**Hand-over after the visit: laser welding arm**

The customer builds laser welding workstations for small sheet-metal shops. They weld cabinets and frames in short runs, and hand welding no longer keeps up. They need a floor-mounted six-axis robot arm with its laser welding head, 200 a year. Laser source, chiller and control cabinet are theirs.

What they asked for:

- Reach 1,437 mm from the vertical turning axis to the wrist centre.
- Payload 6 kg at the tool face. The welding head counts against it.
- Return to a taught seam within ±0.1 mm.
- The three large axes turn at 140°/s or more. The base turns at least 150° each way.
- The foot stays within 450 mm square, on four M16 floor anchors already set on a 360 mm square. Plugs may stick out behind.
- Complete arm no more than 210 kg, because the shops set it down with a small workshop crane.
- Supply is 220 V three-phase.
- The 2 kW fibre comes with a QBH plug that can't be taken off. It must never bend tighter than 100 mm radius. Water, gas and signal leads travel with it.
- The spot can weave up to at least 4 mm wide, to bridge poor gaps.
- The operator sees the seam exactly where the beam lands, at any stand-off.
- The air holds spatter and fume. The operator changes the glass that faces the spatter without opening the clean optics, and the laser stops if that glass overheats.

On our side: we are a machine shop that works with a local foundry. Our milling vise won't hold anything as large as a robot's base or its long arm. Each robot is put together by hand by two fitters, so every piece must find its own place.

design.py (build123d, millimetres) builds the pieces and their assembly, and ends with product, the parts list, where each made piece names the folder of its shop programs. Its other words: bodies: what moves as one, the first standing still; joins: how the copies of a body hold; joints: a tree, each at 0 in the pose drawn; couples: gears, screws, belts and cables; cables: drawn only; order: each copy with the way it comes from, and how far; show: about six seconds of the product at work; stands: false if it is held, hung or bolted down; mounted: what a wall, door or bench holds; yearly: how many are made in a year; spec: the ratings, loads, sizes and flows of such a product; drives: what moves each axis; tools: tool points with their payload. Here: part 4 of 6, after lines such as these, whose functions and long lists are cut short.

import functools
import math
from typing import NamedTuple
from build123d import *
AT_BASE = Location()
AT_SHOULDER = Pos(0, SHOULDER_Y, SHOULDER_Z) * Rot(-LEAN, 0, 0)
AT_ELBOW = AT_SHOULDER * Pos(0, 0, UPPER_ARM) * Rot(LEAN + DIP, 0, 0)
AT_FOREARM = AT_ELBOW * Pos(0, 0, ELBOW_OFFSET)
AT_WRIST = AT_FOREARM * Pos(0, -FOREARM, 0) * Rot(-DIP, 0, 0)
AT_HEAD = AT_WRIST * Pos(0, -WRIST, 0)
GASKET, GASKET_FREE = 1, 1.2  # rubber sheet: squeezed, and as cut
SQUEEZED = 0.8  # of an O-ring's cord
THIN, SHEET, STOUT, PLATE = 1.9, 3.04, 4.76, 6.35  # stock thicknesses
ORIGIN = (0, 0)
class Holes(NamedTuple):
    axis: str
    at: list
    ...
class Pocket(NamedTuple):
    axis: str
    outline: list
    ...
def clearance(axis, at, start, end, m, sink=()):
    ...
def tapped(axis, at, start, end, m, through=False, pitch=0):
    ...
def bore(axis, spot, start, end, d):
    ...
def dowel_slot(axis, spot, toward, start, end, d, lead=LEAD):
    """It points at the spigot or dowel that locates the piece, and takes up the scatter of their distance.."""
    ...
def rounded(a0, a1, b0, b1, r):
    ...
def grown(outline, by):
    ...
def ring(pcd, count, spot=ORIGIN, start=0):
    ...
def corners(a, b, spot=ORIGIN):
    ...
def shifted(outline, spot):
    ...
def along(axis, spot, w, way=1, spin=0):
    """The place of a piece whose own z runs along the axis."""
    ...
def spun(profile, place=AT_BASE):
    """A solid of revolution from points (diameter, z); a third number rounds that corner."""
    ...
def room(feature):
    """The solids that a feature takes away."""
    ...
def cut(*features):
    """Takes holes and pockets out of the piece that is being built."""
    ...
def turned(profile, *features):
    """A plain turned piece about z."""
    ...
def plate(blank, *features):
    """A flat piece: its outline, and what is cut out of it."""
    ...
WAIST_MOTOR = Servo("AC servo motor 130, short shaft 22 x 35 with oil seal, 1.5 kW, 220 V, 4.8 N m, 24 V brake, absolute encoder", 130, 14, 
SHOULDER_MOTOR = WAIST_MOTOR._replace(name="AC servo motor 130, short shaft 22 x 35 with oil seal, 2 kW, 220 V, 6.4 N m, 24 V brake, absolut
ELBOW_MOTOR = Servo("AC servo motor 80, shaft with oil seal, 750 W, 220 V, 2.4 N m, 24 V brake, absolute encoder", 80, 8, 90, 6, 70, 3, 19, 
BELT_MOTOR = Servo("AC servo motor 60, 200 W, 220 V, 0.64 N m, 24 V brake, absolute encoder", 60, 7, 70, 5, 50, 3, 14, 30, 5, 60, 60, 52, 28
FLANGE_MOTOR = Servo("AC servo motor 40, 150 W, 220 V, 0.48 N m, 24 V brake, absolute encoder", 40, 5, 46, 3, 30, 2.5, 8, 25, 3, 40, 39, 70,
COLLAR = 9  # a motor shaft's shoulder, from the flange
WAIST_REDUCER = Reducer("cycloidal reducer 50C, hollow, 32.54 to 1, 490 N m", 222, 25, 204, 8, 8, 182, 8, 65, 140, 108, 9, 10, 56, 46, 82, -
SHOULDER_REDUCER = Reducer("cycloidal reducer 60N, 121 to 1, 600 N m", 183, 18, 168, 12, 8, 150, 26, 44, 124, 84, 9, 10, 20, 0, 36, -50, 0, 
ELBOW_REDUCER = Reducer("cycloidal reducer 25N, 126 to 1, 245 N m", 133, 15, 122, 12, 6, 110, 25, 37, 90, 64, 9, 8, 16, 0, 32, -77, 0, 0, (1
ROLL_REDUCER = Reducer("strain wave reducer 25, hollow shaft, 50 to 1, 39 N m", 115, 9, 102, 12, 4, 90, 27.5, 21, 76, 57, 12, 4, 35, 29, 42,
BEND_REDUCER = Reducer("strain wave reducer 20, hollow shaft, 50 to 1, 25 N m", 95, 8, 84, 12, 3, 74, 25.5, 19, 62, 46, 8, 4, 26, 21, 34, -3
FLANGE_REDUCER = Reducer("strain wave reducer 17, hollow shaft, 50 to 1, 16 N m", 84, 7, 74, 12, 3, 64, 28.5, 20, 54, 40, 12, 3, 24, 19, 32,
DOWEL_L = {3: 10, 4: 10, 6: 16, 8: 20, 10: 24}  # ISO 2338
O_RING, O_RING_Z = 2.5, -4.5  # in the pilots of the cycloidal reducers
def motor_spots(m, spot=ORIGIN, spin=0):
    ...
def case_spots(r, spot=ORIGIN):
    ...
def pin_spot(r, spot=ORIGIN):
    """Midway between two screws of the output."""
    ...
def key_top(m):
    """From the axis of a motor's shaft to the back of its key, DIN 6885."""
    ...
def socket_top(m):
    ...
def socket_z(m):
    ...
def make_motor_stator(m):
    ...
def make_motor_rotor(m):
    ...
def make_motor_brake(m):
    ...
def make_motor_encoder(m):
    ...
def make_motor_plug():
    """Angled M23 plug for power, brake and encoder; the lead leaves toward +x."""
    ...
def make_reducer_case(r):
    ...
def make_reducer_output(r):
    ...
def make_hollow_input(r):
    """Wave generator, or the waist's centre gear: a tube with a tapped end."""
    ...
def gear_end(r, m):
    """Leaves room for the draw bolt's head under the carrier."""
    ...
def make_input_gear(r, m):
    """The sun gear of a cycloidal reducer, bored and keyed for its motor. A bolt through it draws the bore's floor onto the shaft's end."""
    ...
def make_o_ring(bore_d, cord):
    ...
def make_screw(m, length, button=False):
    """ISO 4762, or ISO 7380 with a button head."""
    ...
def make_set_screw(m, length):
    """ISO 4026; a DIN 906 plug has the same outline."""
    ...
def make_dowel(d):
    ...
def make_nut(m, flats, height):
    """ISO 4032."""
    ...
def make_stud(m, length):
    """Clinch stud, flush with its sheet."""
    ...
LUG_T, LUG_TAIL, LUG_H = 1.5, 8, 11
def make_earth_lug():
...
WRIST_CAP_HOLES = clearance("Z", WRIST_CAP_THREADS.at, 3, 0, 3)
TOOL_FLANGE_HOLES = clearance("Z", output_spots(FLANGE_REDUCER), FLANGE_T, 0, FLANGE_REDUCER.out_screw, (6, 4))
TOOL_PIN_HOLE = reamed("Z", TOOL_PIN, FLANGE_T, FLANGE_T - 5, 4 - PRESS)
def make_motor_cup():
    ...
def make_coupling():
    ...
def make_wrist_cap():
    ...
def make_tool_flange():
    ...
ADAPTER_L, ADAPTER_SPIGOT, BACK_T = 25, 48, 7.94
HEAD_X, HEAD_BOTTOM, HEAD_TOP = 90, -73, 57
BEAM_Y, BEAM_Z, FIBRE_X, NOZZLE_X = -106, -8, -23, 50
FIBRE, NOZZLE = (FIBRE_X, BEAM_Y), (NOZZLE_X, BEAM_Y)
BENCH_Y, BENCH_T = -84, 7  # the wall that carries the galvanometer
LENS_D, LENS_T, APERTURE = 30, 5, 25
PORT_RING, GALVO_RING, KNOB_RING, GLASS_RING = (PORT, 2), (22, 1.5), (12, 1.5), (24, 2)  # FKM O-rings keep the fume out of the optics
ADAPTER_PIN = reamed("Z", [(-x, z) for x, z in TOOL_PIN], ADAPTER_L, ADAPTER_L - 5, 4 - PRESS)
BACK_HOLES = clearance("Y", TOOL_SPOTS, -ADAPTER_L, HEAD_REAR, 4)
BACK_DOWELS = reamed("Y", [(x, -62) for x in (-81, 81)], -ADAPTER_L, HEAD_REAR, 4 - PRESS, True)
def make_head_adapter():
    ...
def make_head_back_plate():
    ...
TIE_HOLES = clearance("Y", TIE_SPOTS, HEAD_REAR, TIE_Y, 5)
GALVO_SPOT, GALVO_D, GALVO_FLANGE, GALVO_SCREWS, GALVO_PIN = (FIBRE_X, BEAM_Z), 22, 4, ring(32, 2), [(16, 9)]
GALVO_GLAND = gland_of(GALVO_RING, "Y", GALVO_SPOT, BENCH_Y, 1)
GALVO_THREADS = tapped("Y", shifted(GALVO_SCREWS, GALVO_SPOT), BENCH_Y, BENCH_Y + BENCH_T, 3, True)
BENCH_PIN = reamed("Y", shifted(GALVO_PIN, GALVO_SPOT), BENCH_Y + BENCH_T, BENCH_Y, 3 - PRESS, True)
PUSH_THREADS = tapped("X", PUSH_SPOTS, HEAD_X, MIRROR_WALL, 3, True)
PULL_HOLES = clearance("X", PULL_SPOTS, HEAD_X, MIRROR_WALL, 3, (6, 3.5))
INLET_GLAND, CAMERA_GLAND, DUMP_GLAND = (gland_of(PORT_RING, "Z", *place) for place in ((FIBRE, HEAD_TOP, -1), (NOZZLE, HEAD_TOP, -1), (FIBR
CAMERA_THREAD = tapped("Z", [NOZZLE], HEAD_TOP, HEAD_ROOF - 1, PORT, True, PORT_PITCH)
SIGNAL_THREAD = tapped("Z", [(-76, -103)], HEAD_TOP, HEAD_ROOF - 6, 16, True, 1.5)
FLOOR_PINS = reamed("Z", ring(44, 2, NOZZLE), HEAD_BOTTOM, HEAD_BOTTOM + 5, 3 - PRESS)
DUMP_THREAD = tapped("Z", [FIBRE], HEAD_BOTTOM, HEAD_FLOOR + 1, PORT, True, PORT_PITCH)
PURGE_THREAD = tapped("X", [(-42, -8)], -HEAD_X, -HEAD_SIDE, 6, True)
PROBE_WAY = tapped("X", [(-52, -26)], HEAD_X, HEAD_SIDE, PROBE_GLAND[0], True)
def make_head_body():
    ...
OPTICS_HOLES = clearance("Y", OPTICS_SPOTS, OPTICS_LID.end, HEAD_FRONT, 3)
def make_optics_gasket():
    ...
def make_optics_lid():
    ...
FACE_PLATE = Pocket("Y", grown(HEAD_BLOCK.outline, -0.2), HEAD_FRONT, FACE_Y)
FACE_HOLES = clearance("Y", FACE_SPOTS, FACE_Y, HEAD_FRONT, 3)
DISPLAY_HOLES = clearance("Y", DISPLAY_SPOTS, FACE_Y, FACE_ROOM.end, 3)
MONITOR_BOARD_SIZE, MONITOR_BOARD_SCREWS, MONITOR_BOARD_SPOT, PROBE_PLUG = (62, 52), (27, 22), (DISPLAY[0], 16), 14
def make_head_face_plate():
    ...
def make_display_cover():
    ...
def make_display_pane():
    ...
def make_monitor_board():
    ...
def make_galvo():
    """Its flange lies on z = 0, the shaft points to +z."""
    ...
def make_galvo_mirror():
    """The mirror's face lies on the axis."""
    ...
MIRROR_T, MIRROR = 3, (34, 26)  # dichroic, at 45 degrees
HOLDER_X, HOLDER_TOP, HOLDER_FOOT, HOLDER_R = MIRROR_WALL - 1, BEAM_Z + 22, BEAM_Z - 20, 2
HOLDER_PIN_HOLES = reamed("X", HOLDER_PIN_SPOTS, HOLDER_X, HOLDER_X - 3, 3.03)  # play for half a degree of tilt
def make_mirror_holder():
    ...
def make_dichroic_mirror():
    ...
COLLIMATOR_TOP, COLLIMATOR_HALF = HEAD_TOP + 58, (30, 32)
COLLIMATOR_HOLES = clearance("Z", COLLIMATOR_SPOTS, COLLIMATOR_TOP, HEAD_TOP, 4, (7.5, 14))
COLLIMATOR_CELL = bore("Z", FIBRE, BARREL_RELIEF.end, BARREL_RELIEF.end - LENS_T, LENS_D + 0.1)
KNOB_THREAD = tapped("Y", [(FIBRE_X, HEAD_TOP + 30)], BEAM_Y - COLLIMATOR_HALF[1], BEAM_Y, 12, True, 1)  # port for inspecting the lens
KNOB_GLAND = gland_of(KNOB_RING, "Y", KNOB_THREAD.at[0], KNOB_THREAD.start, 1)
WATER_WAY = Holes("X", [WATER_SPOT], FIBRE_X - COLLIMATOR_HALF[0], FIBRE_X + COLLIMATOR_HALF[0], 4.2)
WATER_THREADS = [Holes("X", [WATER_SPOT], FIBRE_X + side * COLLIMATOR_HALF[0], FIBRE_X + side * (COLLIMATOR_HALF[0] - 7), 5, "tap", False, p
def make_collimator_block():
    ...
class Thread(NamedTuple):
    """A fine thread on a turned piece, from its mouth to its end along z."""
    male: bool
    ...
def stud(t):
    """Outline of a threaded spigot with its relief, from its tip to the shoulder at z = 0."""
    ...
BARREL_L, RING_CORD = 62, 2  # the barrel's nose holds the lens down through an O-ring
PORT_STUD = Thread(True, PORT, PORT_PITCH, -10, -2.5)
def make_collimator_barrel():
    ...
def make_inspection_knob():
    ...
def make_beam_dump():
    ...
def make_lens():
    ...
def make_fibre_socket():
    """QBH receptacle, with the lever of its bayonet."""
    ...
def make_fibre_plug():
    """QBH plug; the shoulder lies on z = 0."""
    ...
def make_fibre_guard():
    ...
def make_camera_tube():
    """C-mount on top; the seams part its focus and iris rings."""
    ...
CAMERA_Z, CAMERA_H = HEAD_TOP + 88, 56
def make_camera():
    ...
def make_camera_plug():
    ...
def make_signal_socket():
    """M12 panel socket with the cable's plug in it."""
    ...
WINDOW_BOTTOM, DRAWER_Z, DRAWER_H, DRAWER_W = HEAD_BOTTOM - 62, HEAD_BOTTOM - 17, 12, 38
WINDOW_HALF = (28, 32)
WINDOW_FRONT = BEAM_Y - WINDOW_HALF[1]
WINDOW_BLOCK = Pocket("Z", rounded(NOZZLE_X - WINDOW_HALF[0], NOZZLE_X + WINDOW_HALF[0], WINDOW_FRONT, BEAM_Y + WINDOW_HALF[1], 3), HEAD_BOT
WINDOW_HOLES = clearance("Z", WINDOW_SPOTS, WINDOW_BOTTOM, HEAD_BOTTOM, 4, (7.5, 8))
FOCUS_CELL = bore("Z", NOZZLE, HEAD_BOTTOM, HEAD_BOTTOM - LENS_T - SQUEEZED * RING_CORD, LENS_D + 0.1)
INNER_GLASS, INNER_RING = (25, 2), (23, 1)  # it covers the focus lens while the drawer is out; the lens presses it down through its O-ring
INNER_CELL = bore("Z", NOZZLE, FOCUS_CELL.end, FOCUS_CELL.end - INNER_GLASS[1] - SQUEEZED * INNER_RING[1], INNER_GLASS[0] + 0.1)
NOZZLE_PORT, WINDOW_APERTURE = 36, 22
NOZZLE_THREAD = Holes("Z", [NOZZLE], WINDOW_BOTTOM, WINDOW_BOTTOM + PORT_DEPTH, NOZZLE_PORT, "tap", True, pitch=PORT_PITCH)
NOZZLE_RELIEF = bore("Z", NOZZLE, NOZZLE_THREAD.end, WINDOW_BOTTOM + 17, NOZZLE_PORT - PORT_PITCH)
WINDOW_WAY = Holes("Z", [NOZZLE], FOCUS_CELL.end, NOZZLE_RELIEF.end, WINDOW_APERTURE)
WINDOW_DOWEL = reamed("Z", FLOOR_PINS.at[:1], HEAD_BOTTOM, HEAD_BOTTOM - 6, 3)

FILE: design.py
WINDOW_SLOT = dowel_slot("Z", FLOOR_PINS.at[1], WINDOW_DOWEL.at[0], WINDOW_DOWEL.start, WINDOW_DOWEL.end, WINDOW_DOWEL.d)
DRAWER_SLOT = Pocket("Y", rounded(NOZZLE_X - DRAWER_W / 2, NOZZLE_X + DRAWER_W / 2, DRAWER_Z - DRAWER_H / 2, DRAWER_Z + DRAWER_H / 2, 5.9), WINDOW_FRONT, BEAM_Y + 19, lead=1)
DRAWER_SPOTS = [(NOZZLE_X + x, DRAWER_Z - 11) for x in (-13, 13)]
DRAWER_THREADS = tapped("Y", DRAWER_SPOTS, WINDOW_FRONT, WINDOW_FRONT + 7, 3)
WINDOW_REAR = BEAM_Y + WINDOW_HALF[1]
GAS_THREAD = tapped("Y", [(NOZZLE_X, HEAD_BOTTOM - 38)], WINDOW_REAR, BEAM_Y, 5, True)
COOLING_Y, COOLING_Z, COOLING_HALF = BEAM_Y - 16, DRAWER_Z - 12, 16  # water runs round three sides of the beam, under the cover glass
COOLING_THREADS = tapped("Y", ring(2 * COOLING_HALF, 2, (NOZZLE_X, COOLING_Z)), WINDOW_REAR, WINDOW_REAR - 7, 5)
COOLING_PLUG = tapped("X", [(COOLING_Y, COOLING_Z)], NOZZLE_X + WINDOW_HALF[0], NOZZLE_X + WINDOW_HALF[0] - 7, 5)
COOLING_WAYS = [Holes(h.axis, h.at, h.start, end, WATER_WAY.d, through=False) for h, end in ((COOLING_THREADS, COOLING_Y - 1), (COOLING_PLUG, NOZZLE_X - COOLING_HALF - 3))]
SEAM_W, SEAM_DEPTH, SEAM_Z = 1.6, 0.5, DRAWER_Z - 12  # the line along the block's sides, level with the drawer's lower edge
WINDOW_SEAMS = [Pocket("X", [(y, SEAM_Z, SEAM_W / 2) for y in (WINDOW_FRONT, WINDOW_REAR)], NOZZLE_X + side * WINDOW_HALF[0], NOZZLE_X + side * (WINDOW_HALF[0] - SEAM_DEPTH)) for side in (-1, 1)]
DRAWER_GASKET = Pocket("Y", rounded(NOZZLE_X - 25, NOZZLE_X + 25, DRAWER_Z - 15, DRAWER_Z + 11, 3), WINDOW_FRONT, WINDOW_FRONT - GASKET_FREE)
DRAWER_GASKET_WINDOW = DRAWER_GASKET._replace(outline=grown(DRAWER_SLOT.outline, 0.1))
DRAWER = Pocket("Y", grown(DRAWER_SLOT.outline, -0.05), DRAWER_SLOT.end - 1, WINDOW_FRONT - GASKET)
DRAWER_FRONT = Pocket("Y", shifted([(-25, -12, 3), (25, -12, 3), (33, 2, 1.5), (25, 9, 3), (-25, 9, 3)], (NOZZLE_X, DRAWER_Z)), WINDOW_FRONT - 5, DRAWER.end)  # with a tab for the finger
DRAWER_HOLES = clearance("Y", DRAWER_SPOTS, DRAWER_FRONT.start, WINDOW_FRONT, 3)
GLASS_T, THRUST_T = 2, 2.5  # the O-ring lies in a groove under the glass; only the PTFE ring over it slides, and the slot's lead-in presses it down
GLASS_CELL = bore("Z", NOZZLE, DRAWER_Z + DRAWER_H / 2, DRAWER_Z + DRAWER_H / 2 - THRUST_T - GLASS_T, LENS_D + 0.1)
GLASS_GLAND, GLASS_LAND = (bore("Z", NOZZLE, GLASS_CELL.end, GLASS_CELL.end - SQUEEZED * GLASS_RING[1], d) for d in (28.8, 23.2))
# Two sensors reach through the block to the glass's rim: a thermistor whose sprung, insulated tip presses on it.
PROBE_SPOT, LIGHT_SPOT, PROBE_TIP = (NOZZLE_X, GLASS_CELL.end + GLASS_T / 2), (NOZZLE_X - 10, GLASS_CELL.end + GLASS_T - 0.5), 1.6
PROBE_THREADS = tapped("Y", [PROBE_SPOT, LIGHT_SPOT], WINDOW_REAR, DRAWER_SLOT.end, PROBE[0], True)
PROBE_WAYS = [Holes("Y", [PROBE_SPOT], DRAWER.start, BEAM_Y + LENS_D / 2 + 0.2, 3, through=False), Holes("Y", [LIGHT_SPOT], DRAWER.start, BEAM_Y + 9, 2.5, through=False)]
DRAWER_WAY = bore("Z", NOZZLE, GLASS_CELL.start, DRAWER_Z - DRAWER_H / 2, 20)


def make_window_block():
    return plate(WINDOW_BLOCK, WINDOW_HOLES, WINDOW_DOWEL, WINDOW_SLOT, FOCUS_CELL, INNER_CELL, WINDOW_WAY, NOZZLE_THREAD, NOZZLE_RELIEF, DRAWER_SLOT, DRAWER_THREADS,
                 GAS_THREAD, PROBE_THREADS, *COOLING_WAYS, COOLING_THREADS, COOLING_PLUG, *WINDOW_SEAMS)


def make_window_drawer():
    with BuildPart() as drawer:
        add(room(DRAWER) + room(DRAWER_FRONT))
        cut(DRAWER_HOLES, GLASS_CELL, GLASS_GLAND, *PROBE_WAYS)
        add(room(GLASS_LAND))
        cut(DRAWER_WAY)
    return drawer.part


def make_window_probe():
    """Its tip is drawn pressed in by 1 of its 2 mm."""
    reach = WINDOW_REAR - BEAM_Y - LENS_D / 2
    with BuildPart() as probe:
        add(make_fitting(*PROBE))
        add(spun([(0, -reach), (PROBE_TIP, -reach), (PROBE_TIP, 5 - reach), (3, 5 - reach), (3, -PROBE[1]), (0, -PROBE[1])]))
    return probe.part


def make_drawer_gasket():
    return plate(DRAWER_GASKET, DRAWER_GASKET_WINDOW, DRAWER_HOLES)


def make_thrust_ring():
    return spun([(WINDOW_APERTURE, 0), (LENS_D, 0), (LENS_D, THRUST_T - 0.8), (LENS_D - 3, THRUST_T), (WINDOW_APERTURE, THRUST_T)])


# The nozzle tube screws 10 in or out of its cone, and is locked by the nut: this sets the focus against the tip. Each piece lies along z, downward.
CONE_L, LOCK_L, NOZZLE_Z, NOZZLE_L, TIP_L, NOZZLE_D = 11, 7, 32, 68, 38, 27
CONE_THREADS = [PORT_STUD._replace(d=NOZZLE_PORT), Thread(False, NOZZLE_D, 1, CONE_L, PORT_STUD.start)]
CONE = [(NOZZLE_D, PORT_STUD.start), *stud(CONE_THREADS[0]), (54, 0), (54, 2), (41, CONE_L), (NOZZLE_D, CONE_L)]
LOCK_THREADS = [Thread(False, NOZZLE_D, 1, 0, LOCK_L)]
LOCK_NUT = [(NOZZLE_D, 0), (39, 0), (39, 3), (31, LOCK_L), (NOZZLE_D, LOCK_L)]
LOCK_FLATS = [Pocket("X", rounded(-45, 45, -25, LOCK_L + 25, 1), side * 20, side * 18) for side in (1, -1)]
NOZZLE_THREADS = [Thread(True, NOZZLE_D, 1, -38, -2), Thread(False, 16, 1, NOZZLE_L, NOZZLE_L - 10)]
NOZZLE_TUBE = [(18, NOZZLE_THREADS[0].start), *stud(NOZZLE_THREADS[0]), (NOZZLE_D, 0), (NOZZLE_D, NOZZLE_L), (16, NOZZLE_L), (16, NOZZLE_L - 13), (14, NOZZLE_L - 13), (14, 11.2), (18, 10)]
TIP_THREADS = [Thread(True, 16, 1, -8, -2)]
TIP = [(9, TIP_THREADS[0].start), *stud(TIP_THREADS[0]), (20, 0), (20, 3), (9, TIP_L), (7, TIP_L), (7, 27.6), (9, 27)]  # the throat clears the beam at full wobble


def make_nozzle_nut():
    return turned(LOCK_NUT, *LOCK_FLATS)


def make_nozzle_cone():
    return turned(CONE)


def make_nozzle_tube():
    return turned(NOZZLE_TUBE)


def make_nozzle_tip():
    return turned(TIP)


# ---------------------------------------------------------------- where the units sit
AT_TRUNK_CLIPS = {d: along("Z", spot, TRUNK_CLIP_Z, -1, spin) for d, spot, spin in zip((TRUNK_D, SIGNAL_D), TRUNK_CLIP_THREADS.at, (0, 180))}
AT_WAIST_REDUCER = along("Z", ORIGIN, DECK_Z, -1)
AT_WAIST_INPUT = along("Z", ORIGIN, DECK_Z, -1, -WAIST_MOTOR_ANGLE)
AT_WHEEL = along("Z", ORIGIN, WHEEL_Z, 1, WAIST_MOTOR_ANGLE)
AT_WAIST_MOTOR = along("Z", WAIST_MOTOR_SPOT, WAIST_MOTOR_Z, -1, -WAIST_MOTOR_ANGLE)
AT_WAIST_ROTOR = along("Z", WAIST_MOTOR_SPOT, WAIST_MOTOR_Z, -1, -WAIST_MOTOR_ANGLE - 180 / PINION_TEETH)
AT_SHOULDER_REDUCER = along("X", SHOULDER, SHOULDER_SEAT_X, -1)
AT_SHOULDER_MOTOR = along("X", SHOULDER, SHOULDER_MOTOR_X, -1, 90)
AT_CAP = along("X", SHOULDER, BARREL_RIGHT)
AT_MOTOR_PLUGS = [frame * along("X", (0, socket_z(WAIST_MOTOR)), socket_top(WAIST_MOTOR), 1, spin) for frame, spin in ((AT_WAIST_MOTOR, -135), (AT_SHOULDER_MOTOR, 155))]
AT_SHOULDER_STOP = along("X", SHOULDER_STOP, BARREL_LEFT, -1)
AT_STRIP = along("X", JUNCTION_STRIP_SPOT, JUNCTION_FLOOR, -1)
AT_EARTH_BAR = along("X", EARTH_BAR_SPOT, EARTH_BAR_X, -1)
AT_HORN = Pos(*HORN_SPOT, ROOF.end)
AT_BATTERY_BOARD = along("X", BATTERY_BOARD_SPOT, LID.start + BOARD_LIFT)
AT_BATTERY = along("Y", BATTERY_SPOT, BATTERY_Y, 1, 180)
AT_EARTH_LUGS = {"base": along("Z", BASE_EARTH.at[0], BASE_EARTH.start, -1, -90), "panel": along("Y", PANEL_EARTH.at[0], PANEL.start, -1, 90),
                 "box": along("X", JUNCTION_EARTH.at[0], JUNCTION_FLOOR, -1, -90), "lid": along("X", LID_STUD.at[0], LID.start),
                 "arm": AT_SHOULDER * along("X", ARM_EARTH.at[0], ARM_EARTH.start, -1, -90)}
AT_HUB_CAP = AT_SHOULDER * along("X", ARM_TOP, HUB_FACE.end, -1)
AT_ELBOW_REDUCER = AT_ELBOW * along("X", ORIGIN, ELBOW_SEAT_X, -1)
AT_ELBOW_MOTOR = AT_ELBOW * along("X", ORIGIN, ELBOW_RIGHT, -1, 90)
AT_WINGS = [AT_ELBOW * along("Y", wing, ELBOW_FRONT, -1) for wing in WINGS]
AT_ROLL_REDUCER = AT_ELBOW * along("Y", ROLL, ELBOW_FRONT, -1)
AT_ROLL_PULLEY = AT_ELBOW * along("Y", ROLL, ROLL_INPUT_Y)
AT_ROLL_MOTOR = AT_ELBOW * along("Y", ROLL_MOTOR_SPOT, ROLL_MOTOR_Y, -1, -90)
AT_ROLL_SLEEVE = AT_ELBOW * along("Y", ROLL, REAR_COVER.end, -1)
AT_ELBOW_CLIPS = [AT_ELBOW * along(h.axis, h.at[0], h.start, 1, spin) for h, spin in ((ROOF_CLIP_THREAD, -90), (BARREL_CLIP_THREAD, 0))]
AT_MAST = AT_ELBOW * Pos(*MAST_SPOT, ELBOW_TOP)
AT_CLAMP = AT_MAST * Pos(0, 0, MAST_L - CLAMP_BORE.end)
AT_GUIDE = AT_CLAMP * Pos(GUIDE_X, GUIDE_BEHIND, -GUIDE_BELOW)
AT_GUIDE_KNEE = AT_GUIDE * ON_KNEE
AT_STOP_PADS = [AT_ELBOW * Pos(ELBOW_LEFT - STOP_BLOCK_T / 2, 0, 0) * Rot(270 + side * ELBOW_STOP_HALF, 0, 0) * Rot(0, 90 - 90 * side, 0) for side in (1, -1)]
AT_BEND_REDUCER = AT_FOREARM * along("X", BEND, BEND_SEAT_X, -1)
AT_BEND_PULLEY = AT_FOREARM * along("X", BEND, BEND_INPUT_X)
AT_BEND_MOTOR = AT_FOREARM * along("X", BEND_MOTOR_SPOT, SIDE_RIGHT)
AT_BEND_ROTOR = AT_BEND_MOTOR * Rot(0, 0, 180 / MOTOR_TEETH)
AT_STUB = AT_FOREARM * along("X", BEND, SIDE_LEFT)
AT_LEAD_CARRIER = AT_WRIST * Pos(LEAD_CARRIER_SEAT.end, 0, 0) * Rot(0, -90, 0)
AT_SADDLES = [AT_LEAD_CARRIER * Pos(0, CARRIER_SADDLE, LEAD_CARRIER_L), AT_FOREARM * Pos(SIDE_LEFT, *FOREARM_SADDLE) * Rot(0, -90, 0)]
AT_FLANGE_REDUCER = AT_WRIST * along("Y", ORIGIN, FLANGE_SEAT_Y, -1)
AT_FLANGE_MOTOR = AT_WRIST * along("Y", ORIGIN, FLANGE_MOTOR_Y, -1, 180)
AT_COUPLING = AT_WRIST * along("Y", ORIGIN, FLANGE_INPUT_Y)
AT_WRIST_CAP = AT_WRIST * along("Y", ORIGIN, WRIST_HALF)
AT_TOOL_FLANGE = AT_WRIST * along("Y", ORIGIN, FLANGE_OUT_Y, -1)
AT_GALVO = AT_HEAD * along("Y", GALVO_SPOT, BENCH_Y, -1)
AT_DICHROIC = AT_HEAD * Pos(NOZZLE_X, BEAM_Y, BEAM_Z) * Rot(0, 225, 0) * Pos(0, 0, -MIRROR_T)
AT_MONITOR_BOARD = AT_HEAD * along("Y", MONITOR_BOARD_SPOT, FACE_PLATE.end - BOARD_LIFT, -1)
AT_BARREL = AT_HEAD * Pos(*FIBRE, COLLIMATOR_TOP)
AT_CONE = AT_HEAD * along("Z", NOZZLE, WINDOW_BOTTOM, -1)
ON_COLLAR = Pos(0, 0, COLLAR)
ON_LUG = Pos(0, 0, LUG_T)
AT_SHOULDER_CARRIER = AT_SHOULDER * along("X", ORIGIN, SHOULDER_SEAT_X, -1)
AT_ELBOW_CARRIER = AT_SHOULDER * along("X", ARM_TOP, ELBOW_SEAT_X, -1)
AT_BEND_OUTPUT = AT_WRIST * along("X", ORIGIN, BEND_SEAT_X, -1)


def mouths(frame, holes, lift=0):
    """The places of what is screwed into holes, or put through them."""
    return [frame * along(holes.axis, spot, holes.seat + holes.way * lift, holes.way) for spot in holes.at]


def exits(frame, holes, lift=0):
    """The same from the far side."""
    return [frame * along(holes.axis, spot, holes.end - holes.way * lift, -holes.way) for spot in holes.at]


def on_motor(frame, m):
    return [frame * along("Z", spot, -m.flange_t, -1) for spot in motor_spots(m)]


def on_case(frame, r):
    return [frame * along("Z", spot, r.flange_t) for spot in case_spots(r)]


def tips_on(frame, holes, w, length):
    """The places of set screws whose tips stand at w."""
    return [frame * along(holes.axis, spot, w + holes.way * length, holes.way) for spot in holes.at]


def in_gland(frame, gland):
    """The place of an O-ring."""
    return frame * along(gland.axis, gland.outline[0][:2], (gland.start + gland.end) / 2)


class Dowels(NamedTuple):
    """Each place is a dowel's middle."""
    body: str
    d: int
    pressed_into: str
    places: list


def output_pin(body, piece, frame, r):
    return Dowels(body, r.pin, piece, [frame * Pos(*spot, r.out_z) for spot in pin_spot(r)])


DOWELS = {
    "Base dowel": Dowels("base", BASE_DOWEL_D, "Floor plate", mouths(AT_BASE, FLOOR_DOWELS, -3)),
    "Waist pin": output_pin("base", "Waist reducer carrier", AT_WAIST_REDUCER, WAIST_REDUCER),
    "Shoulder pin": output_pin("upper arm", "Shoulder reducer carrier", AT_SHOULDER_CARRIER, SHOULDER_REDUCER),
    "Elbow pin": output_pin("upper arm", "Elbow reducer carrier", AT_ELBOW_CARRIER, ELBOW_REDUCER),
    "Roll pin": output_pin("forearm", "Roll reducer output", AT_ROLL_REDUCER, ROLL_REDUCER),
    "Neck pin": Dowels("forearm", 4, "Roll tube", mouths(AT_FOREARM, TUBE_FRONT_PIN)),
    "Bend pin": output_pin("wrist", "Bend reducer output", AT_BEND_OUTPUT, BEND_REDUCER),
    "Flange pin": output_pin("head", "Flange reducer output", AT_FLANGE_REDUCER, FLANGE_REDUCER),
    "Tool pin": Dowels("head", 4, "Tool flange", mouths(AT_TOOL_FLANGE, TOOL_PIN_HOLE)),
    "Adapter pin": Dowels("head", 4, "Head adapter", [AT_HEAD * along("Y", spot, -ADAPTER_L, 1) for spot in ADAPTER_PIN.at]),
    "Head dowel": Dowels("head", 4, "Head back plate", exits(AT_HEAD, BACK_DOWELS)),
    "Galvo pin": Dowels("head", 3, "Head body", exits(AT_HEAD, BENCH_PIN)),
    "Holder pin": Dowels("head", 3, "Head body", mouths(AT_HEAD, HOLDER_PIN_HOLES, 2.5)),
    "Window dowel": Dowels("head", 3, "Head body", mouths(AT_HEAD, FLOOR_PINS)),
}


def dowels(name):
    _, d, _, places = DOWELS[name]
    return [place * Pos(0, 0, -DOWEL_L[d] / 2) * make_dowel(d) for place in places]


class Screws(NamedTuple):
    body: str
    m: int
    length: float
    places: list
    standard: str = "ISO4762"


# All screws go in with thread locker, which also seals them; those of reducers, links and stops are of grade 12.9.
SCREWS = {
    "Base bolt": Screws("base", 12, 45, mouths(AT_BASE, BASE_BOLTS)),
    "Panel screw": Screws("base", 5, 12, mouths(AT_BASE, PANEL_HOLES)),
    "Panel earth screw": Screws("base", 4, 6, [AT_EARTH_LUGS["panel"] * ON_LUG]),
    "Base earth screw": Screws("base", 4, 8, [AT_EARTH_LUGS["base"] * ON_LUG]),
    "Trunk clip screw": Screws("base", 5, 10, mouths(AT_BASE, TRUNK_CLIP_THREADS, P_CLIP_T)),
    "Socket screw": Screws("base", 4, 8, mouths(AT_BASE, SOCKET_THREADS, SOCKET_FLANGE)),
    "Carrier screw": Screws("base", 10, 35, mouths(AT_BASE, CARRIER_HOLES)),
    "Waist sleeve screw": Screws("base", 4, 10, mouths(AT_BASE, WAIST_SLEEVE_HOLES)),
    "Wheel screw": Screws("waist gear", 5, 12, mouths(AT_WHEEL, WHEEL_HOLES)),
    "Pinion set screw": Screws("waist rotor", 5, 6, tips_on(AT_WAIST_ROTOR * ON_COLLAR, PINION_SET_SCREW, key_top(WAIST_MOTOR), 6), "ISO4026"),
    "Waist case screw": Screws("turret", 8, 40, on_case(AT_WAIST_REDUCER, WAIST_REDUCER)),
    "Waist motor screw": Screws("turret", 8, 25, on_motor(AT_WAIST_MOTOR, WAIST_MOTOR)),
    "Dog screw": Screws("turret", 8, 40, mouths(AT_BASE, DOG_HOLE, DOG_WASHER[2])),
    "Shoulder case screw": Screws("turret", 8, 30, on_case(AT_SHOULDER_REDUCER, SHOULDER_REDUCER)),
    "Shoulder motor screw": Screws("turret", 8, 25, on_motor(AT_SHOULDER_MOTOR, SHOULDER_MOTOR)),
    "Shoulder draw bolt": Screws("shoulder rotor", SHOULDER_MOTOR.centre, 70, [AT_SHOULDER_REDUCER * Pos(0, 0, gear_end(SHOULDER_REDUCER, SHOULDER_MOTOR))]),
    "Shoulder stop screw": Screws("turret", 10, 55, [AT_SHOULDER_STOP * Pos(0, 0, STOP_L)]),
    "Cap screw": Screws("turret", 4, 10, mouths(AT_CAP, CAP_HOLES)),
    "Junction box screw": Screws("turret", 6, 16, mouths(AT_BASE, JUNCTION_HOLES)),
    "Battery board screw": Screws("turret", 3, 8, [AT_BATTERY_BOARD * Pos(*spot, BOARD_T) for spot in corners(*BATTERY_BOARD_SCREWS)]),
    "Box earth screw": Screws("turret", 4, 8, [AT_EARTH_LUGS["box"] * ON_LUG]),
    "Battery screw": Screws("turret", 3, 10, mouths(AT_BATTERY, BATTERY_HOLES), "ISO7380"),
    "Junction terminal screw": Screws("turret", 4, 25, [AT_STRIP * Pos(*spot, STRIP_DECK) for spot in ring(STRIP_SCREWS, 2)]),
    "Earth bar screw": Screws("turret", 4, 16, mouths(AT_BASE, EARTH_BAR_THREADS, EARTH_BAR[2])),
    "Horn screw": Screws("turret", 4, 14, mouths(AT_HORN, HORN_HOLES)),
    "Lid screw": Screws("turret", 4, 12, mouths(AT_BASE, LID_HOLES), "ISO7380"),
    "Roof screw": Screws("turret", 4, 8, mouths(AT_BASE, ROOF_THREADS, THIN), "ISO7380"),
    "Shoulder arm screw": Screws("upper arm", 10, 35, mouths(AT_SHOULDER, SHOULDER_ARM_HOLES, WASHERS[10][2])),
    "Elbow arm screw": Screws("upper arm", 8, 30, mouths(AT_SHOULDER, ELBOW_ARM_HOLES, WASHERS[8][2])),
    "Clip screw": Screws("upper arm", 4, 10, mouths(AT_SHOULDER, CLIP_THREAD, CLIP_T), "ISO7380"),
    "Arm earth screw": Screws("upper arm", 4, 8, [AT_EARTH_LUGS["arm"] * ON_LUG]),
    "Hub cap screw": Screws("upper arm", 3, 8, mouths(AT_HUB_CAP, HUB_CAP_HOLES), "ISO7380"),
    "Elbow case screw": Screws("elbow", 6, 25, on_case(AT_ELBOW_REDUCER, ELBOW_REDUCER)),

    "Elbow motor screw": Screws("elbow", 6, 20, on_motor(AT_ELBOW_MOTOR, ELBOW_MOTOR)),
    "Elbow draw bolt": Screws("elbow rotor", ELBOW_MOTOR.centre, 90, [AT_ELBOW_REDUCER * Pos(0, 0, gear_end(ELBOW_REDUCER, ELBOW_MOTOR))]),
    "Elbow stop screw": Screws("elbow", 8, 30, mouths(AT_ELBOW, STOP_BLOCK_HOLES)),
    "Roll case screw": Screws("elbow", 4, 16, on_case(AT_ROLL_REDUCER, ROLL_REDUCER)),
    "Roll pulley screw": Screws("roll input", 3, 10, mouths(AT_ROLL_PULLEY, ROLL_PULLEY[1])),
    "Roll set screw": Screws("roll rotor", 4, 5, tips_on(AT_ROLL_MOTOR * ON_COLLAR, PULLEY_SET_SCREW, key_top(BELT_MOTOR), 5), "ISO4026"),
    "Roll motor screw": Screws("elbow", 5, 12, on_motor(AT_ROLL_MOTOR, BELT_MOTOR)),
    "Roll plate screw": Screws("elbow", 5, 14, mouths(AT_ELBOW, ROLL_PLATE_THREADS, PLATE)),
    "Rear cover screw": Screws("elbow", 4, 12, mouths(AT_ELBOW, REAR_HOLES)),
    "Roll sleeve screw": Screws("elbow", 3, 10, mouths(AT_ROLL_SLEEVE, ROLL_SLEEVE_HOLES)),
    "Elbow terminal screw": Screws("elbow", 4, 30, mouths(AT_ELBOW, WING_STRIP_HOLES)),
    "Wing cover screw": Screws("elbow", 4, 10, mouths(AT_ELBOW, WING_THREADS, WING_COVER_SEAT)),
    "Elbow clip screw": Screws("elbow", 5, 10, [place * Pos(0, 0, P_CLIP_T) for place in AT_ELBOW_CLIPS]),
    "Mast foot screw": Screws("elbow", 5, 14, mouths(AT_MAST, MAST_FOOT_HOLES)),
    "Mast set screw": Screws("elbow", 5, 5, tips_on(AT_MAST, MAST_FOOT_THREADS, MAST_D / 2, 5), "ISO4026"),
    "Clamp set screw": Screws("elbow", 5, 5, tips_on(AT_CLAMP, CLAMP_THREADS, MAST_D / 2, 5), "ISO4026"),
    "Guide cap screw": Screws("elbow", 5, 20, mouths(AT_CLAMP, GUIDE_CAP_HOLES)),
    "Guide grommet screw": Screws("elbow", 3, 6, [place for end in ON_GUIDE_ENDS for h in BUSH_HOLES for place in mouths(AT_GUIDE * end, h)], "ISO7380"),
    "Roll tube screw": Screws("forearm", 4, 20, exits(AT_FOREARM, TUBE_HOLES, WASHERS[4][2])),
    "Neck screw": Screws("forearm", 6, 30, mouths(AT_FOREARM, NECK_HOLES, WASHERS[6][2])),
    "Gland plate screw": Screws("forearm", 3, 10, mouths(AT_FOREARM, GLAND_PLATE_HOLES)),
    "Bend case screw": Screws("forearm", 3, 14, mouths(AT_FOREARM, BEND_CASE_THREADS, BEND_REDUCER.flange_t)),
    "Bend pulley screw": Screws("bend input", 3, 10, mouths(AT_BEND_PULLEY, BEND_PULLEY[1])),
    "Bend set screw": Screws("bend rotor", 4, 5, tips_on(AT_BEND_ROTOR * ON_COLLAR, PULLEY_SET_SCREW, key_top(BELT_MOTOR), 5), "ISO4026"),
    "Bend motor screw": Screws("forearm", 5, 12, on_motor(AT_BEND_MOTOR, BELT_MOTOR)),
    "Bend plate screw": Screws("forearm", 5, 14, mouths(AT_FOREARM, BEND_PLATE_THREADS, PLATE)),
    "Stub screw": Screws("forearm", 4, 14, mouths(AT_STUB, STUB_HOLES)),
    "Saddle screw": Screws("forearm", 3, 8, mouths(AT_FOREARM, SADDLE_THREADS, SADDLE_T), "ISO7380"),
    "Side cover screw": Screws("forearm", 4, 30, mouths(AT_FOREARM, SIDE_COVER.holes)),
    "Belt cover screw": Screws("forearm", 4, 40, mouths(AT_FOREARM, BELT_COVER.holes)),
    "Wrist screw": Screws("wrist", 4, 14, exits(AT_WRIST, WRIST_HOLES)),
    "Lead carrier screw": Screws("wrist", 3, 8, mouths(AT_LEAD_CARRIER, LEAD_CARRIER_THREADS, SADDLE_T), "ISO7380"),
    "Flange case screw": Screws("wrist", 3, 20, on_case(AT_FLANGE_REDUCER, FLANGE_REDUCER)),
    "Flange motor screw": Screws("wrist", 3, 12, on_motor(AT_FLANGE_MOTOR, FLANGE_MOTOR)),
    "Wrist cap screw": Screws("wrist", 3, 10, mouths(AT_WRIST_CAP, WRIST_CAP_HOLES)),
    "Coupling screw": Screws("flange rotor", 3, 10, mouths(AT_COUPLING, COUPLING_HOLES)),
    "Coupling set screw": Screws("flange rotor", 4, 5, [place for h in COUPLING_THREADS for place in tips_on(AT_COUPLING, h, h.end, 5)], "ISO4026"),
    "Tool flange screw": Screws("head", 3, 10, mouths(AT_TOOL_FLANGE, TOOL_FLANGE_HOLES)),
    "Adapter screw": Screws("head", 4, 40, exits(AT_HEAD, BACK_HOLES)),
    "Tie screw": Screws("head", 5, 50, exits(AT_HEAD, TIE_HOLES)),
    "Galvo screw": Screws("head", 3, 10, mouths(AT_HEAD, GALVO_THREADS, GALVO_FLANGE)),
    "Holder screw": Screws("head", 3, 12, mouths(AT_HEAD, PULL_HOLES)),
    "Centring screw": Screws("head", 3, 10, tips_on(AT_HEAD, PUSH_THREADS, HOLDER_X, 10), "ISO4026"),
    "Optics lid screw": Screws("head", 3, 8, mouths(AT_HEAD, OPTICS_HOLES), "ISO7380"),
    "Monitor board screw": Screws("head", 3, 8, [AT_MONITOR_BOARD * Pos(*spot, BOARD_T) for spot in corners(*MONITOR_BOARD_SCREWS)]),
    "Display screw": Screws("head", 3, 8, exits(AT_HEAD, DISPLAY_HOLES), "ISO7380"),
    "Face screw": Screws("head", 3, 16, mouths(AT_HEAD, FACE_HOLES), "ISO7380"),
    "Collimator screw": Screws("head", 4, 50, mouths(AT_HEAD, COLLIMATOR_HOLES)),
    "Window block screw": Screws("head", 4, 60, mouths(AT_HEAD, WINDOW_HOLES)),
    "Drawer screw": Screws("head", 3, 10, mouths(AT_HEAD, DRAWER_HOLES), "ISO7380"),
}


def screws(name):
    s = SCREWS[name]
    screw = make_set_screw(s.m, s.length) if s.standard == "ISO4026" else make_screw(s.m, s.length, s.standard == "ISO7380")
    return [place * screw for place in s.places]


WASHED = {"Shoulder arm washer": "Shoulder arm screw", "Elbow arm washer": "Elbow arm screw", "Roll tube washer": "Roll tube screw", "Neck washer": "Neck screw"}  # where a link's screws bear on cast aluminium


def washers(name):
    s = SCREWS[WASHED[name]]
    washer = make_ring(*WASHERS[s.m])
    return [place * Pos(0, 0, -WASHERS[s.m][2]) * washer for place in s.places]


def make_anchor_bolt():
    """Nut and washer of an M16 anchor; the rest of it is in the floor. The other three go in on site."""
    with BuildPart() as bolt:
        add(spun([(0, -FLOOR_T), (16, -FLOOR_T), (16, 0), (28, 0), (28, 3), (16, 3), (16, 21), (14, 22), (0, 22)]))
        with BuildSketch(Plane.XY.offset(3)):
            RegularPolygon(12, 6, major_radius=False)
        extrude(amount=13)
    return bolt.part


if __name__ == "__main__":
    gland, nipple, plug, hose_fitting = (make_fitting(*sizes) for sizes in (GLAND, NIPPLE, PLUG, HOSE_FITTING))
    stop_pad, wing_cover, motor_pulley, spacer = make_stop_pad(), make_wing_cover(), make_motor_pulley(), make_ring(BOARD_HOLE, 6, BOARD_LIFT)
    belt_stator, belt_rotor, belt_brake, belt_encoder = (make(BELT_MOTOR) for make in (make_motor_stator, make_motor_rotor, make_motor_brake, make_motor_encoder))
    lens_ring, port_ring, socket, lens = make_o_ring(LENS_D - 2 * RING_CORD, RING_CORD), make_o_ring(*PORT_RING), make_harness_socket(), make_lens()
    grommet, earth_lug, outlet_plug, motor_plug = make_guide_grommet(), make_earth_lug(), make_set_screw(OUTLET_D, OUTLET_L), make_motor_plug()
    assembly = Compound(children=[
        AT_BASE * make_floor_plate(),  # Floor plate-1
        mouths(AT_BASE, ANCHORS)[3] * make_anchor_bolt(),  # Anchor bolt-1
        AT_BASE * make_base(),  # Base-1
        AT_BASE * make_connector_plate(),  # Connector plate-1
        *[along("Y", spot, PANEL.end) * socket for spot in SOCKETS],  # Harness socket
        AT_BASE * make_waist_sleeve(),  # Waist sleeve-1
        Pos(0, 0, (SLEEVE_GLAND.start + SLEEVE_GLAND.end) / 2) * make_o_ring(SLEEVE_D + 2, O_RING),  # Sleeve O-ring-1
        in_gland(AT_BASE, CARRIER_GLAND) * make_o_ring(*CARRIER_RING),  # Carrier O-ring-1
        *[place * earth_lug for place in AT_EARTH_LUGS.values()],  # Earth lug
        AT_TRUNK_CLIPS[TRUNK_D] * make_p_clip(TRUNK_D),  # Power trunk clip-1
        AT_TRUNK_CLIPS[SIGNAL_D] * make_p_clip(SIGNAL_D),  # Signal trunk clip-1
        AT_WAIST_REDUCER * make_reducer_output(WAIST_REDUCER),  # Waist reducer carrier-1
        AT_WAIST_REDUCER * make_reducer_case(WAIST_REDUCER),  # Waist reducer case-1
        AT_WAIST_INPUT * make_hollow_input(WAIST_REDUCER),  # Waist reducer input-1
        AT_WAIST_REDUCER * Pos(0, 0, O_RING_Z) * make_o_ring(WAIST_REDUCER.pilot - 4, O_RING),  # Waist O-ring-1
        AT_WHEEL * make_waist_wheel(),  # Waist wheel-1
        AT_WAIST_ROTOR * ON_COLLAR * make_waist_pinion(),  # Waist pinion-1
        AT_WAIST_MOTOR * make_motor_stator(WAIST_MOTOR),  # Waist motor stator-1
        AT_WAIST_ROTOR * make_motor_rotor(WAIST_MOTOR),  # Waist motor rotor-1
        AT_WAIST_MOTOR * make_motor_brake(WAIST_MOTOR),  # Waist motor brake-1
        AT_WAIST_MOTOR * make_motor_encoder(WAIST_MOTOR),  # Waist motor encoder-1
        Pos(0, 0, SEAL_SEAT.end - SEAL_W) * make_waist_seal(),  # Waist seal-1
        AT_BASE * make_turret(),  # Turret-1
        Pos(0, 0, GROMMET_FACE.end) * make_waist_grommet(),  # Waist grommet-1
        *[place * motor_plug for place in AT_MOTOR_PLUGS],  # Motor plug
        AT_BASE * make_waist_dog(),  # Waist dog-1
        AT_BASE * make_dog_buffer(),  # Dog buffer-1
        mouths(AT_BASE, DOG_HOLE)[0] * make_ring(*DOG_WASHER),  # Dog washer-1
        AT_SHOULDER_REDUCER * make_reducer_case(SHOULDER_REDUCER),  # Shoulder reducer case-1
        AT_SHOULDER_CARRIER * make_reducer_output(SHOULDER_REDUCER),  # Shoulder reducer carrier-1
        AT_SHOULDER_REDUCER * Rot(0, 0, 90) * make_input_gear(SHOULDER_REDUCER, SHOULDER_MOTOR),  # Shoulder reducer input-1
        AT_SHOULDER_REDUCER * Pos(0, 0, O_RING_Z) * make_o_ring(SHOULDER_REDUCER.pilot - 4, O_RING),  # Shoulder O-ring-1
        AT_SHOULDER_MOTOR * make_motor_stator(SHOULDER_MOTOR),  # Shoulder motor stator-1
        AT_SHOULDER_MOTOR * make_motor_rotor(SHOULDER_MOTOR),  # Shoulder motor rotor-1
        AT_SHOULDER_MOTOR * make_motor_brake(SHOULDER_MOTOR),  # Shoulder motor brake-1
        AT_SHOULDER_MOTOR * make_motor_encoder(SHOULDER_MOTOR),  # Shoulder motor encoder-1
        AT_CAP * make_motor_cap(),  # Motor cap-1
        AT_SHOULDER_STOP * make_stop_sleeve(),  # Stop sleeve-1
        AT_SHOULDER_STOP * make_stop_buffer(),  # Stop buffer-1
        *[place * plug for place in mouths(AT_BASE, BARREL_PLUGS) + mouths(AT_BASE, DECK_PLUG) + mouths(AT_CAP, CAP_VENT) + mouths(AT_BASE, DECK_GAUGE) + mouths(AT_BASE, BASE_PLUG)],  # Screw plug
        *[place * nipple for place in mouths(AT_BASE, BARREL_NIPPLE) + mouths(AT_ELBOW, ELBOW_NIPPLE) + mouths(AT_BASE, WAIST_NIPPLE)],  # Grease nipple
        *[place * outlet_plug for place in mouths(AT_BASE, WAIST_OUTLET, -2) + mouths(AT_BASE, SHOULDER_OUTLET, -2) + mouths(AT_ELBOW, ELBOW_OUTLET)],  # Outlet plug
        AT_BASE * make_junction_box(),  # Junction box-1
        AT_BASE * make_lid_gasket(),  # Lid gasket-1
        AT_BASE * make_junction_lid(),  # Junction lid-1
        AT_BASE * make_junction_roof(),  # Junction roof-1
        Pos(*ROOF_GROMMET_SPOT, JUNCTION_TOP) * make_roof_grommet(),  # Roof grommet-1
        AT_HORN * make_lead_horn(),  # Lead horn-1
        AT_EARTH_BAR * make_earth_bar(),  # Earth bar-1
        mouths(AT_BASE, TRUNK_THREAD)[0] * make_fitting(*TRUNK_GLAND),  # Trunk gland-1
        *[place * gland for place in mouths(AT_BASE, JUNCTION_GLANDS) + mouths(AT_ELBOW, WING_GLANDS) + mouths(AT_ELBOW, REAR_GLAND) + mouths(AT_FOREARM, NECK_GLAND)],  # Cable gland
        mouths(AT_ELBOW, REAR_TRIPLE_GLAND)[0] * make_triple_gland(),  # Triple gland-1
        *[place * make_p_clip(LEAD_D) for place in AT_ELBOW_CLIPS],  # Elbow clip
        AT_BATTERY_BOARD * make_battery_board(),  # Battery board-1
        *[AT_BATTERY_BOARD * Pos(*spot, -BOARD_LIFT) * spacer for spot in corners(*BATTERY_BOARD_SCREWS)],  # Board spacer
        AT_BATTERY * make_battery_pack(),  # Battery pack-1
        AT_BATTERY * make_battery_case(),  # Battery case-1
        mouths(AT_BASE, BATTERY_WAY)[0] * make_fitting(*BATTERY_SOCKET),  # Battery socket-1
        along("X", LID_STUD.at[0], LID.end) * make_stud(4, 10),  # Earth stud-1
        AT_EARTH_LUGS["lid"] * ON_LUG * make_nut(4, 7, 3.2),  # Earth nut-1
        AT_STRIP * make_junction_terminals(),  # Junction terminals-1
        AT_SHOULDER * make_upper_arm(),  # Upper arm-1
        AT_SHOULDER * along("X", (0, CLIP_Z), CLIP_PAD.end, -1, 180) * make_arm_clip(),  # Arm clip-1
        AT_SHOULDER * make_slot_liner(),  # Slot liner-1
        AT_SHOULDER * make_throat_liner(),  # Throat liner-1
        AT_HUB_CAP * make_hub_cap(),  # Hub cap-1
        AT_ELBOW * make_elbow_housing(),  # Elbow housing-1
        AT_ELBOW * make_stop_block(),  # Stop block-1
        *[place * stop_pad for place in AT_STOP_PADS],  # Stop pad
        AT_ELBOW_REDUCER * make_reducer_case(ELBOW_REDUCER),  # Elbow reducer case-1
        AT_ELBOW_CARRIER * make_reducer_output(ELBOW_REDUCER),  # Elbow reducer carrier-1
        AT_ELBOW_REDUCER * Rot(0, 0, 90) * make_input_gear(ELBOW_REDUCER, ELBOW_MOTOR),  # Elbow reducer input-1
        AT_ELBOW_REDUCER * Pos(0, 0, O_RING_Z) * make_o_ring(ELBOW_REDUCER.pilot - 4, O_RING),  # Elbow O-ring-1
        AT_ELBOW_MOTOR * make_motor_stator(ELBOW_MOTOR),  # Elbow motor stator-1
        AT_ELBOW_MOTOR * make_motor_rotor(ELBOW_MOTOR),  # Elbow motor rotor-1
        AT_ELBOW_MOTOR * make_motor_brake(ELBOW_MOTOR),  # Elbow motor brake-1
        AT_ELBOW_MOTOR * make_motor_encoder(ELBOW_MOTOR),  # Elbow motor encoder-1
        AT_ELBOW * along("Y", WING_STRIP_SPOT, WING_STRIP_Y, -1) * make_elbow_terminals(),  # Elbow terminals-1
        *[place * wing_cover for place in AT_WINGS],  # Wing cover
        AT_ROLL_REDUCER * make_reducer_case(ROLL_REDUCER),  # Roll reducer case-1
        AT_ROLL_REDUCER * make_reducer_output(ROLL_REDUCER),  # Roll reducer output-1
        AT_ROLL_REDUCER * make_hollow_input(ROLL_REDUCER),  # Roll reducer input-1
        AT_ROLL_PULLEY * make_roll_pulley(),  # Roll pulley-1
        AT_ELBOW * along("Y", ROLL, ROLL_MOTOR_Y - BELT_PLANE) * make_belt(ROLL_BELT, ROLL_TEETH),  # Roll belt-1
        *[place * belt_stator for place in (AT_ROLL_MOTOR, AT_BEND_MOTOR)],  # Belt motor stator
        *[place * belt_rotor for place in (AT_ROLL_MOTOR, AT_BEND_ROTOR)],  # Belt motor rotor
        *[place * belt_brake for place in (AT_ROLL_MOTOR, AT_BEND_MOTOR)],  # Belt motor brake
        *[place * belt_encoder for place in (AT_ROLL_MOTOR, AT_BEND_MOTOR)],  # Belt motor encoder
        *[place * ON_COLLAR * motor_pulley for place in (AT_ROLL_MOTOR, AT_BEND_ROTOR)],  # Motor pulley
        AT_ELBOW * along("Y", ROLL_MOTOR_SPOT, ELBOW_BACK) * make_roll_motor_plate(),  # Roll motor plate-1
        AT_ELBOW * make_rear_cover(),  # Rear cover-1
        AT_ELBOW * make_gap_seal(),  # Gap seal-1
        AT_ROLL_SLEEVE * make_roll_sleeve(),  # Roll sleeve-1
        AT_MAST * make_mast_foot(),  # Mast foot-1
        AT_MAST * make_mast(),  # Mast-1
        AT_CLAMP * make_mast_clamp(),  # Mast clamp-1
        AT_GUIDE * make_guide_tube(),  # Guide tube-1
        AT_CLAMP * make_guide_cap(),  # Guide cap-1

        *[AT_GUIDE * end * grommet for end in ON_GUIDE_ENDS],  # Guide grommet
        AT_FOREARM * make_roll_tube(),  # Roll tube-1
        AT_FOREARM * make_forearm(),  # Forearm-1
        AT_FOREARM * make_gland_plate(),  # Gland plate-1
        AT_FOREARM * make_side_gasket(),  # Side gasket-1
        AT_FOREARM * make_side_cover(),  # Side cover-1
        AT_FOREARM * make_belt_gasket(),  # Belt gasket-1
        AT_FOREARM * make_belt_cover(),  # Belt cover-1
        AT_BEND_REDUCER * make_reducer_case(BEND_REDUCER),  # Bend reducer case-1
        AT_BEND_OUTPUT * make_reducer_output(BEND_REDUCER),  # Bend reducer output-1
        AT_BEND_REDUCER * make_hollow_input(BEND_REDUCER),  # Bend reducer input-1
        AT_BEND_PULLEY * make_bend_pulley(),  # Bend pulley-1
        AT_FOREARM * along("X", BEND, SIDE_RIGHT + BELT_PLANE) * make_belt(BEND_BELT, BEND_TEETH),  # Bend belt-1
        AT_FOREARM * along("X", BEND_MOTOR_SPOT, SIDE_RIGHT + PLATE, -1) * make_bend_motor_plate(),  # Bend motor plate-1
        AT_STUB * make_stub_axle(),  # Stub axle-1
        AT_STUB * Pos(0, 0, BEARING_Z) * make_bearing_ring(False),  # Bearing inner ring-1
        AT_STUB * Pos(0, 0, BEARING_Z) * make_bearing_ring(True),  # Bearing outer ring-1
        AT_STUB * Pos(0, 0, BEARING_Z) * make_bearing_balls(),  # Bearing balls-1
        *[AT_STUB * along("Z", ORIGIN, BEARING_Z + z, way) * make_bearing_seal() for z, way in ((0, 1), (BEARING[2], -1))],  # Bearing seal
        AT_LEAD_CARRIER * make_lead_carrier(),  # Lead carrier-1
        *[place * make_lead_saddle() for place in AT_SADDLES],  # Lead saddle
        AT_WRIST * make_wrist_body(),  # Wrist body-1
        AT_WRIST * along("Y", ORIGIN, FLANGE_SEAT_Y) * make_motor_cup(),  # Motor cup-1
        AT_FLANGE_REDUCER * make_reducer_case(FLANGE_REDUCER),  # Flange reducer case-1
        AT_FLANGE_REDUCER * make_reducer_output(FLANGE_REDUCER),  # Flange reducer output-1
        AT_FLANGE_REDUCER * make_hollow_input(FLANGE_REDUCER),  # Flange reducer input-1
        AT_COUPLING * make_coupling(),  # Coupling-1
        AT_FLANGE_MOTOR * make_motor_stator(FLANGE_MOTOR),  # Flange motor stator-1
        AT_FLANGE_MOTOR * Rot(0, 0, 180) * make_motor_rotor(FLANGE_MOTOR),  # Flange motor rotor-1
        AT_FLANGE_MOTOR * make_motor_brake(FLANGE_MOTOR),  # Flange motor brake-1
        AT_FLANGE_MOTOR * make_motor_encoder(FLANGE_MOTOR),  # Flange motor encoder-1
        AT_WRIST_CAP * make_wrist_cap(),  # Wrist cap-1
        AT_TOOL_FLANGE * make_tool_flange(),  # Tool flange-1
        AT_HEAD * along("Y", ORIGIN, 0, -1) * make_head_adapter(),  # Head adapter-1
        AT_HEAD * make_head_back_plate(),  # Head back plate-1
        AT_HEAD * make_head_body(),  # Head body-1
        AT_HEAD * make_optics_gasket(),  # Optics gasket-1
        AT_HEAD * make_optics_lid(),  # Optics lid-1
        *[in_gland(AT_HEAD, recess) * port_ring for recess in (INLET_GLAND, CAMERA_GLAND, DUMP_GLAND)],  # Port O-ring
        in_gland(AT_HEAD, GALVO_GLAND) * make_o_ring(*GALVO_RING),  # Galvo O-ring-1
        in_gland(AT_HEAD, KNOB_GLAND) * make_o_ring(*KNOB_RING),  # Knob O-ring-1
        in_gland(AT_HEAD, GLASS_GLAND) * make_o_ring(*GLASS_RING),  # Glass O-ring-1
        AT_HEAD * make_head_face_plate(),  # Head face plate-1
        AT_MONITOR_BOARD * make_monitor_board(),  # Monitor board-1
        *[AT_MONITOR_BOARD * Pos(*spot, -BOARD_LIFT) * spacer for spot in corners(*MONITOR_BOARD_SCREWS)],  # Board spacer
        AT_HEAD * make_display_cover(),  # Display cover-1
        AT_HEAD * make_display_pane(),  # Display pane-1
        AT_GALVO * make_galvo(),  # Galvo-1
        AT_GALVO * Rot(0, 0, -45) * make_galvo_mirror(),  # Galvo mirror-1
        AT_HEAD * make_mirror_holder(),  # Mirror holder-1
        AT_DICHROIC * make_dichroic_mirror(),  # Dichroic mirror-1
        AT_HEAD * make_collimator_block(),  # Collimator block-1
        AT_HEAD * Pos(*FIBRE, COLLIMATOR_CELL.end) * lens,  # Collimator lens-1
        AT_HEAD * Pos(*NOZZLE, FOCUS_CELL.end) * lens,  # Focus lens-1
        AT_HEAD * Pos(*NOZZLE, INNER_CELL.end) * make_ring(0, *INNER_GLASS),  # Inner glass-1
        AT_HEAD * Pos(*NOZZLE, FOCUS_CELL.end - 0.4 * INNER_RING[1]) * make_o_ring(*INNER_RING),  # Inner glass O-ring-1
        AT_HEAD * Pos(*NOZZLE, GLASS_CELL.end) * make_ring(0, LENS_D, GLASS_T),  # Cover glass-1
        *[AT_HEAD * Pos(*spot, z + 0.4 * RING_CORD) * lens_ring for spot, z in ((FIBRE, COLLIMATOR_CELL.start), (NOZZLE, FOCUS_CELL.end + LENS_T))],  # Lens O-ring
        AT_HEAD * Pos(*NOZZLE, GLASS_CELL.end + GLASS_T) * make_thrust_ring(),  # Thrust ring-1
        AT_BARREL * make_collimator_barrel(),  # Collimator barrel-1
        AT_BARREL * Pos(0, 0, BARREL_L) * make_fibre_socket(),  # Fibre socket-1
        AT_BARREL * Pos(0, 0, BARREL_L + 26) * make_fibre_plug(),  # Fibre plug-1
        AT_BARREL * Pos(0, 0, BARREL_L + 26) * make_fibre_guard(),  # Fibre guard-1
        mouths(AT_HEAD, KNOB_THREAD)[0] * make_inspection_knob(),  # Inspection knob-1
        mouths(AT_HEAD, DUMP_THREAD)[0] * make_beam_dump(),  # Beam dump-1
        *[place * hose_fitting for holes in (*WATER_THREADS, GAS_THREAD, COOLING_THREADS) for place in mouths(AT_HEAD, holes)],  # Hose fitting
        mouths(AT_HEAD, COOLING_PLUG)[0] * make_set_screw(5, 5),  # Water plug-1
        mouths(AT_HEAD, PROBE_THREADS)[0] * make_window_probe(),  # Window probe-1
        mouths(AT_HEAD, PROBE_THREADS)[1] * make_fitting(*LIGHT_SENSOR),  # Stray light sensor-1
        mouths(AT_HEAD, PROBE_WAY)[0] * make_fitting(*PROBE_GLAND),  # Probe gland-1
        mouths(AT_HEAD, PURGE_THREAD)[0] * plug,  # Purge vent-1
        mouths(AT_HEAD, SIGNAL_THREAD)[0] * make_signal_socket(),  # Signal socket-1
        mouths(AT_HEAD, CAMERA_THREAD)[0] * make_camera_tube(),  # Camera tube-1
        AT_HEAD * Pos(*NOZZLE, CAMERA_Z) * make_camera(),  # Camera-1
        *[AT_HEAD * Pos(NOZZLE_X + x, BEAM_Y + y, CAMERA_Z + CAMERA_H) * make_camera_plug() for x, y in ((8, -4), (-6, 16))],  # Camera plug
        AT_HEAD * make_window_block(),  # Window block-1
        AT_HEAD * make_window_drawer(),  # Window drawer-1
        AT_HEAD * make_drawer_gasket(),  # Drawer gasket-1
        AT_CONE * make_nozzle_cone(),  # Nozzle cone-1
        AT_CONE * Pos(0, 0, CONE_L) * make_nozzle_nut(),  # Nozzle nut-1
        AT_CONE * Pos(0, 0, NOZZLE_Z) * make_nozzle_tube(),  # Nozzle tube-1
        AT_CONE * Pos(0, 0, NOZZLE_Z + NOZZLE_L) * make_nozzle_tip(),  # Nozzle tip-1
        *dowels("Base dowel"),  # Base dowel
        *dowels("Waist pin"),  # Waist pin
        *dowels("Shoulder pin"),  # Shoulder pin
        *dowels("Elbow pin"),  # Elbow pin
        *dowels("Roll pin"),  # Roll pin
        *dowels("Neck pin"),  # Neck pin
        *dowels("Bend pin"),  # Bend pin
        *dowels("Flange pin"),  # Flange pin
        *dowels("Tool pin"),  # Tool pin
        *dowels("Adapter pin"),  # Adapter pin
        *dowels("Head dowel"),  # Head dowel
        *dowels("Galvo pin"),  # Galvo pin
        *dowels("Holder pin"),  # Holder pin
        *dowels("Window dowel"),  # Window dowel
        *washers("Shoulder arm washer"),  # Shoulder arm washer
        *washers("Elbow arm washer"),  # Elbow arm washer
        *washers("Roll tube washer"),  # Roll tube washer
        *washers("Neck washer"),  # Neck washer
        *screws("Base bolt"),  # Base bolt
        *screws("Panel screw"),  # Panel screw
        *screws("Panel earth screw"),  # Panel earth screw
        *screws("Base earth screw"),  # Base earth screw
        *screws("Trunk clip screw"),  # Trunk clip screw
        *screws("Socket screw"),  # Socket screw
        *screws("Carrier screw"),  # Carrier screw
        *screws("Waist sleeve screw"),  # Waist sleeve screw
        *screws("Wheel screw"),  # Wheel screw
        *screws("Pinion set screw"),  # Pinion set screw
        *screws("Waist case screw"),  # Waist case screw
        *screws("Waist motor screw"),  # Waist motor screw
        *screws("Dog screw"),  # Dog screw
        *screws("Shoulder case screw"),  # Shoulder case screw
        *screws("Shoulder motor screw"),  # Shoulder motor screw
        *screws("Shoulder draw bolt"),  # Shoulder draw bolt
        *screws("Shoulder stop screw"),  # Shoulder stop screw
        *screws("Cap screw"),  # Cap screw
        *screws("Junction box screw"),  # Junction box screw
        *screws("Battery board screw"),  # Battery board screw
        *screws("Box earth screw"),  # Box earth screw
        *screws("Battery screw"),  # Battery screw
        *screws("Junction terminal screw"),  # Junction terminal screw
        *screws("Earth bar screw"),  # Earth bar screw
        *screws("Horn screw"),  # Horn screw
        *screws("Lid screw"),  # Lid screw
        *screws("Roof screw"),  # Roof screw
        *screws("Shoulder arm screw"),  # Shoulder arm screw
        *screws("Elbow arm screw"),  # Elbow arm screw
        *screws("Clip screw"),  # Clip screw
        *screws("Arm earth screw"),  # Arm earth screw
        *screws("Hub cap screw"),  # Hub cap screw
        *screws("Elbow case screw"),  # Elbow case screw
        *screws("Elbow motor screw"),  # Elbow motor screw
        *screws("Elbow draw bolt"),  # Elbow draw bolt
        *screws("Elbow stop screw"),  # Elbow stop screw
        *screws("Roll case screw"),  # Roll case screw
        *screws("Roll pulley screw"),  # Roll pulley screw
        *screws("Roll set screw"),  # Roll set screw
        *screws("Roll motor screw"),  # Roll motor screw
        *screws("Roll plate screw"),  # Roll plate screw
        *screws("Rear cover screw"),  # Rear cover screw
        *screws("Roll sleeve screw"),  # Roll sleeve screw
        *screws("Elbow terminal screw"),  # Elbow terminal screw
        *screws("Wing cover screw"),  # Wing cover screw
        *screws("Elbow clip screw"),  # Elbow clip screw
        *screws("Mast foot screw"),  # Mast foot screw
        *screws("Mast set screw"),  # Mast set screw
        *screws("Clamp set screw"),  # Clamp set screw
        *screws("Guide cap screw"),  # Guide cap screw
        *screws("Guide grommet screw"),  # Guide grommet screw
        *screws("Roll tube screw"),  # Roll tube screw
        *screws("Neck screw"),  # Neck screw
        *screws("Gland plate screw"),  # Gland plate screw
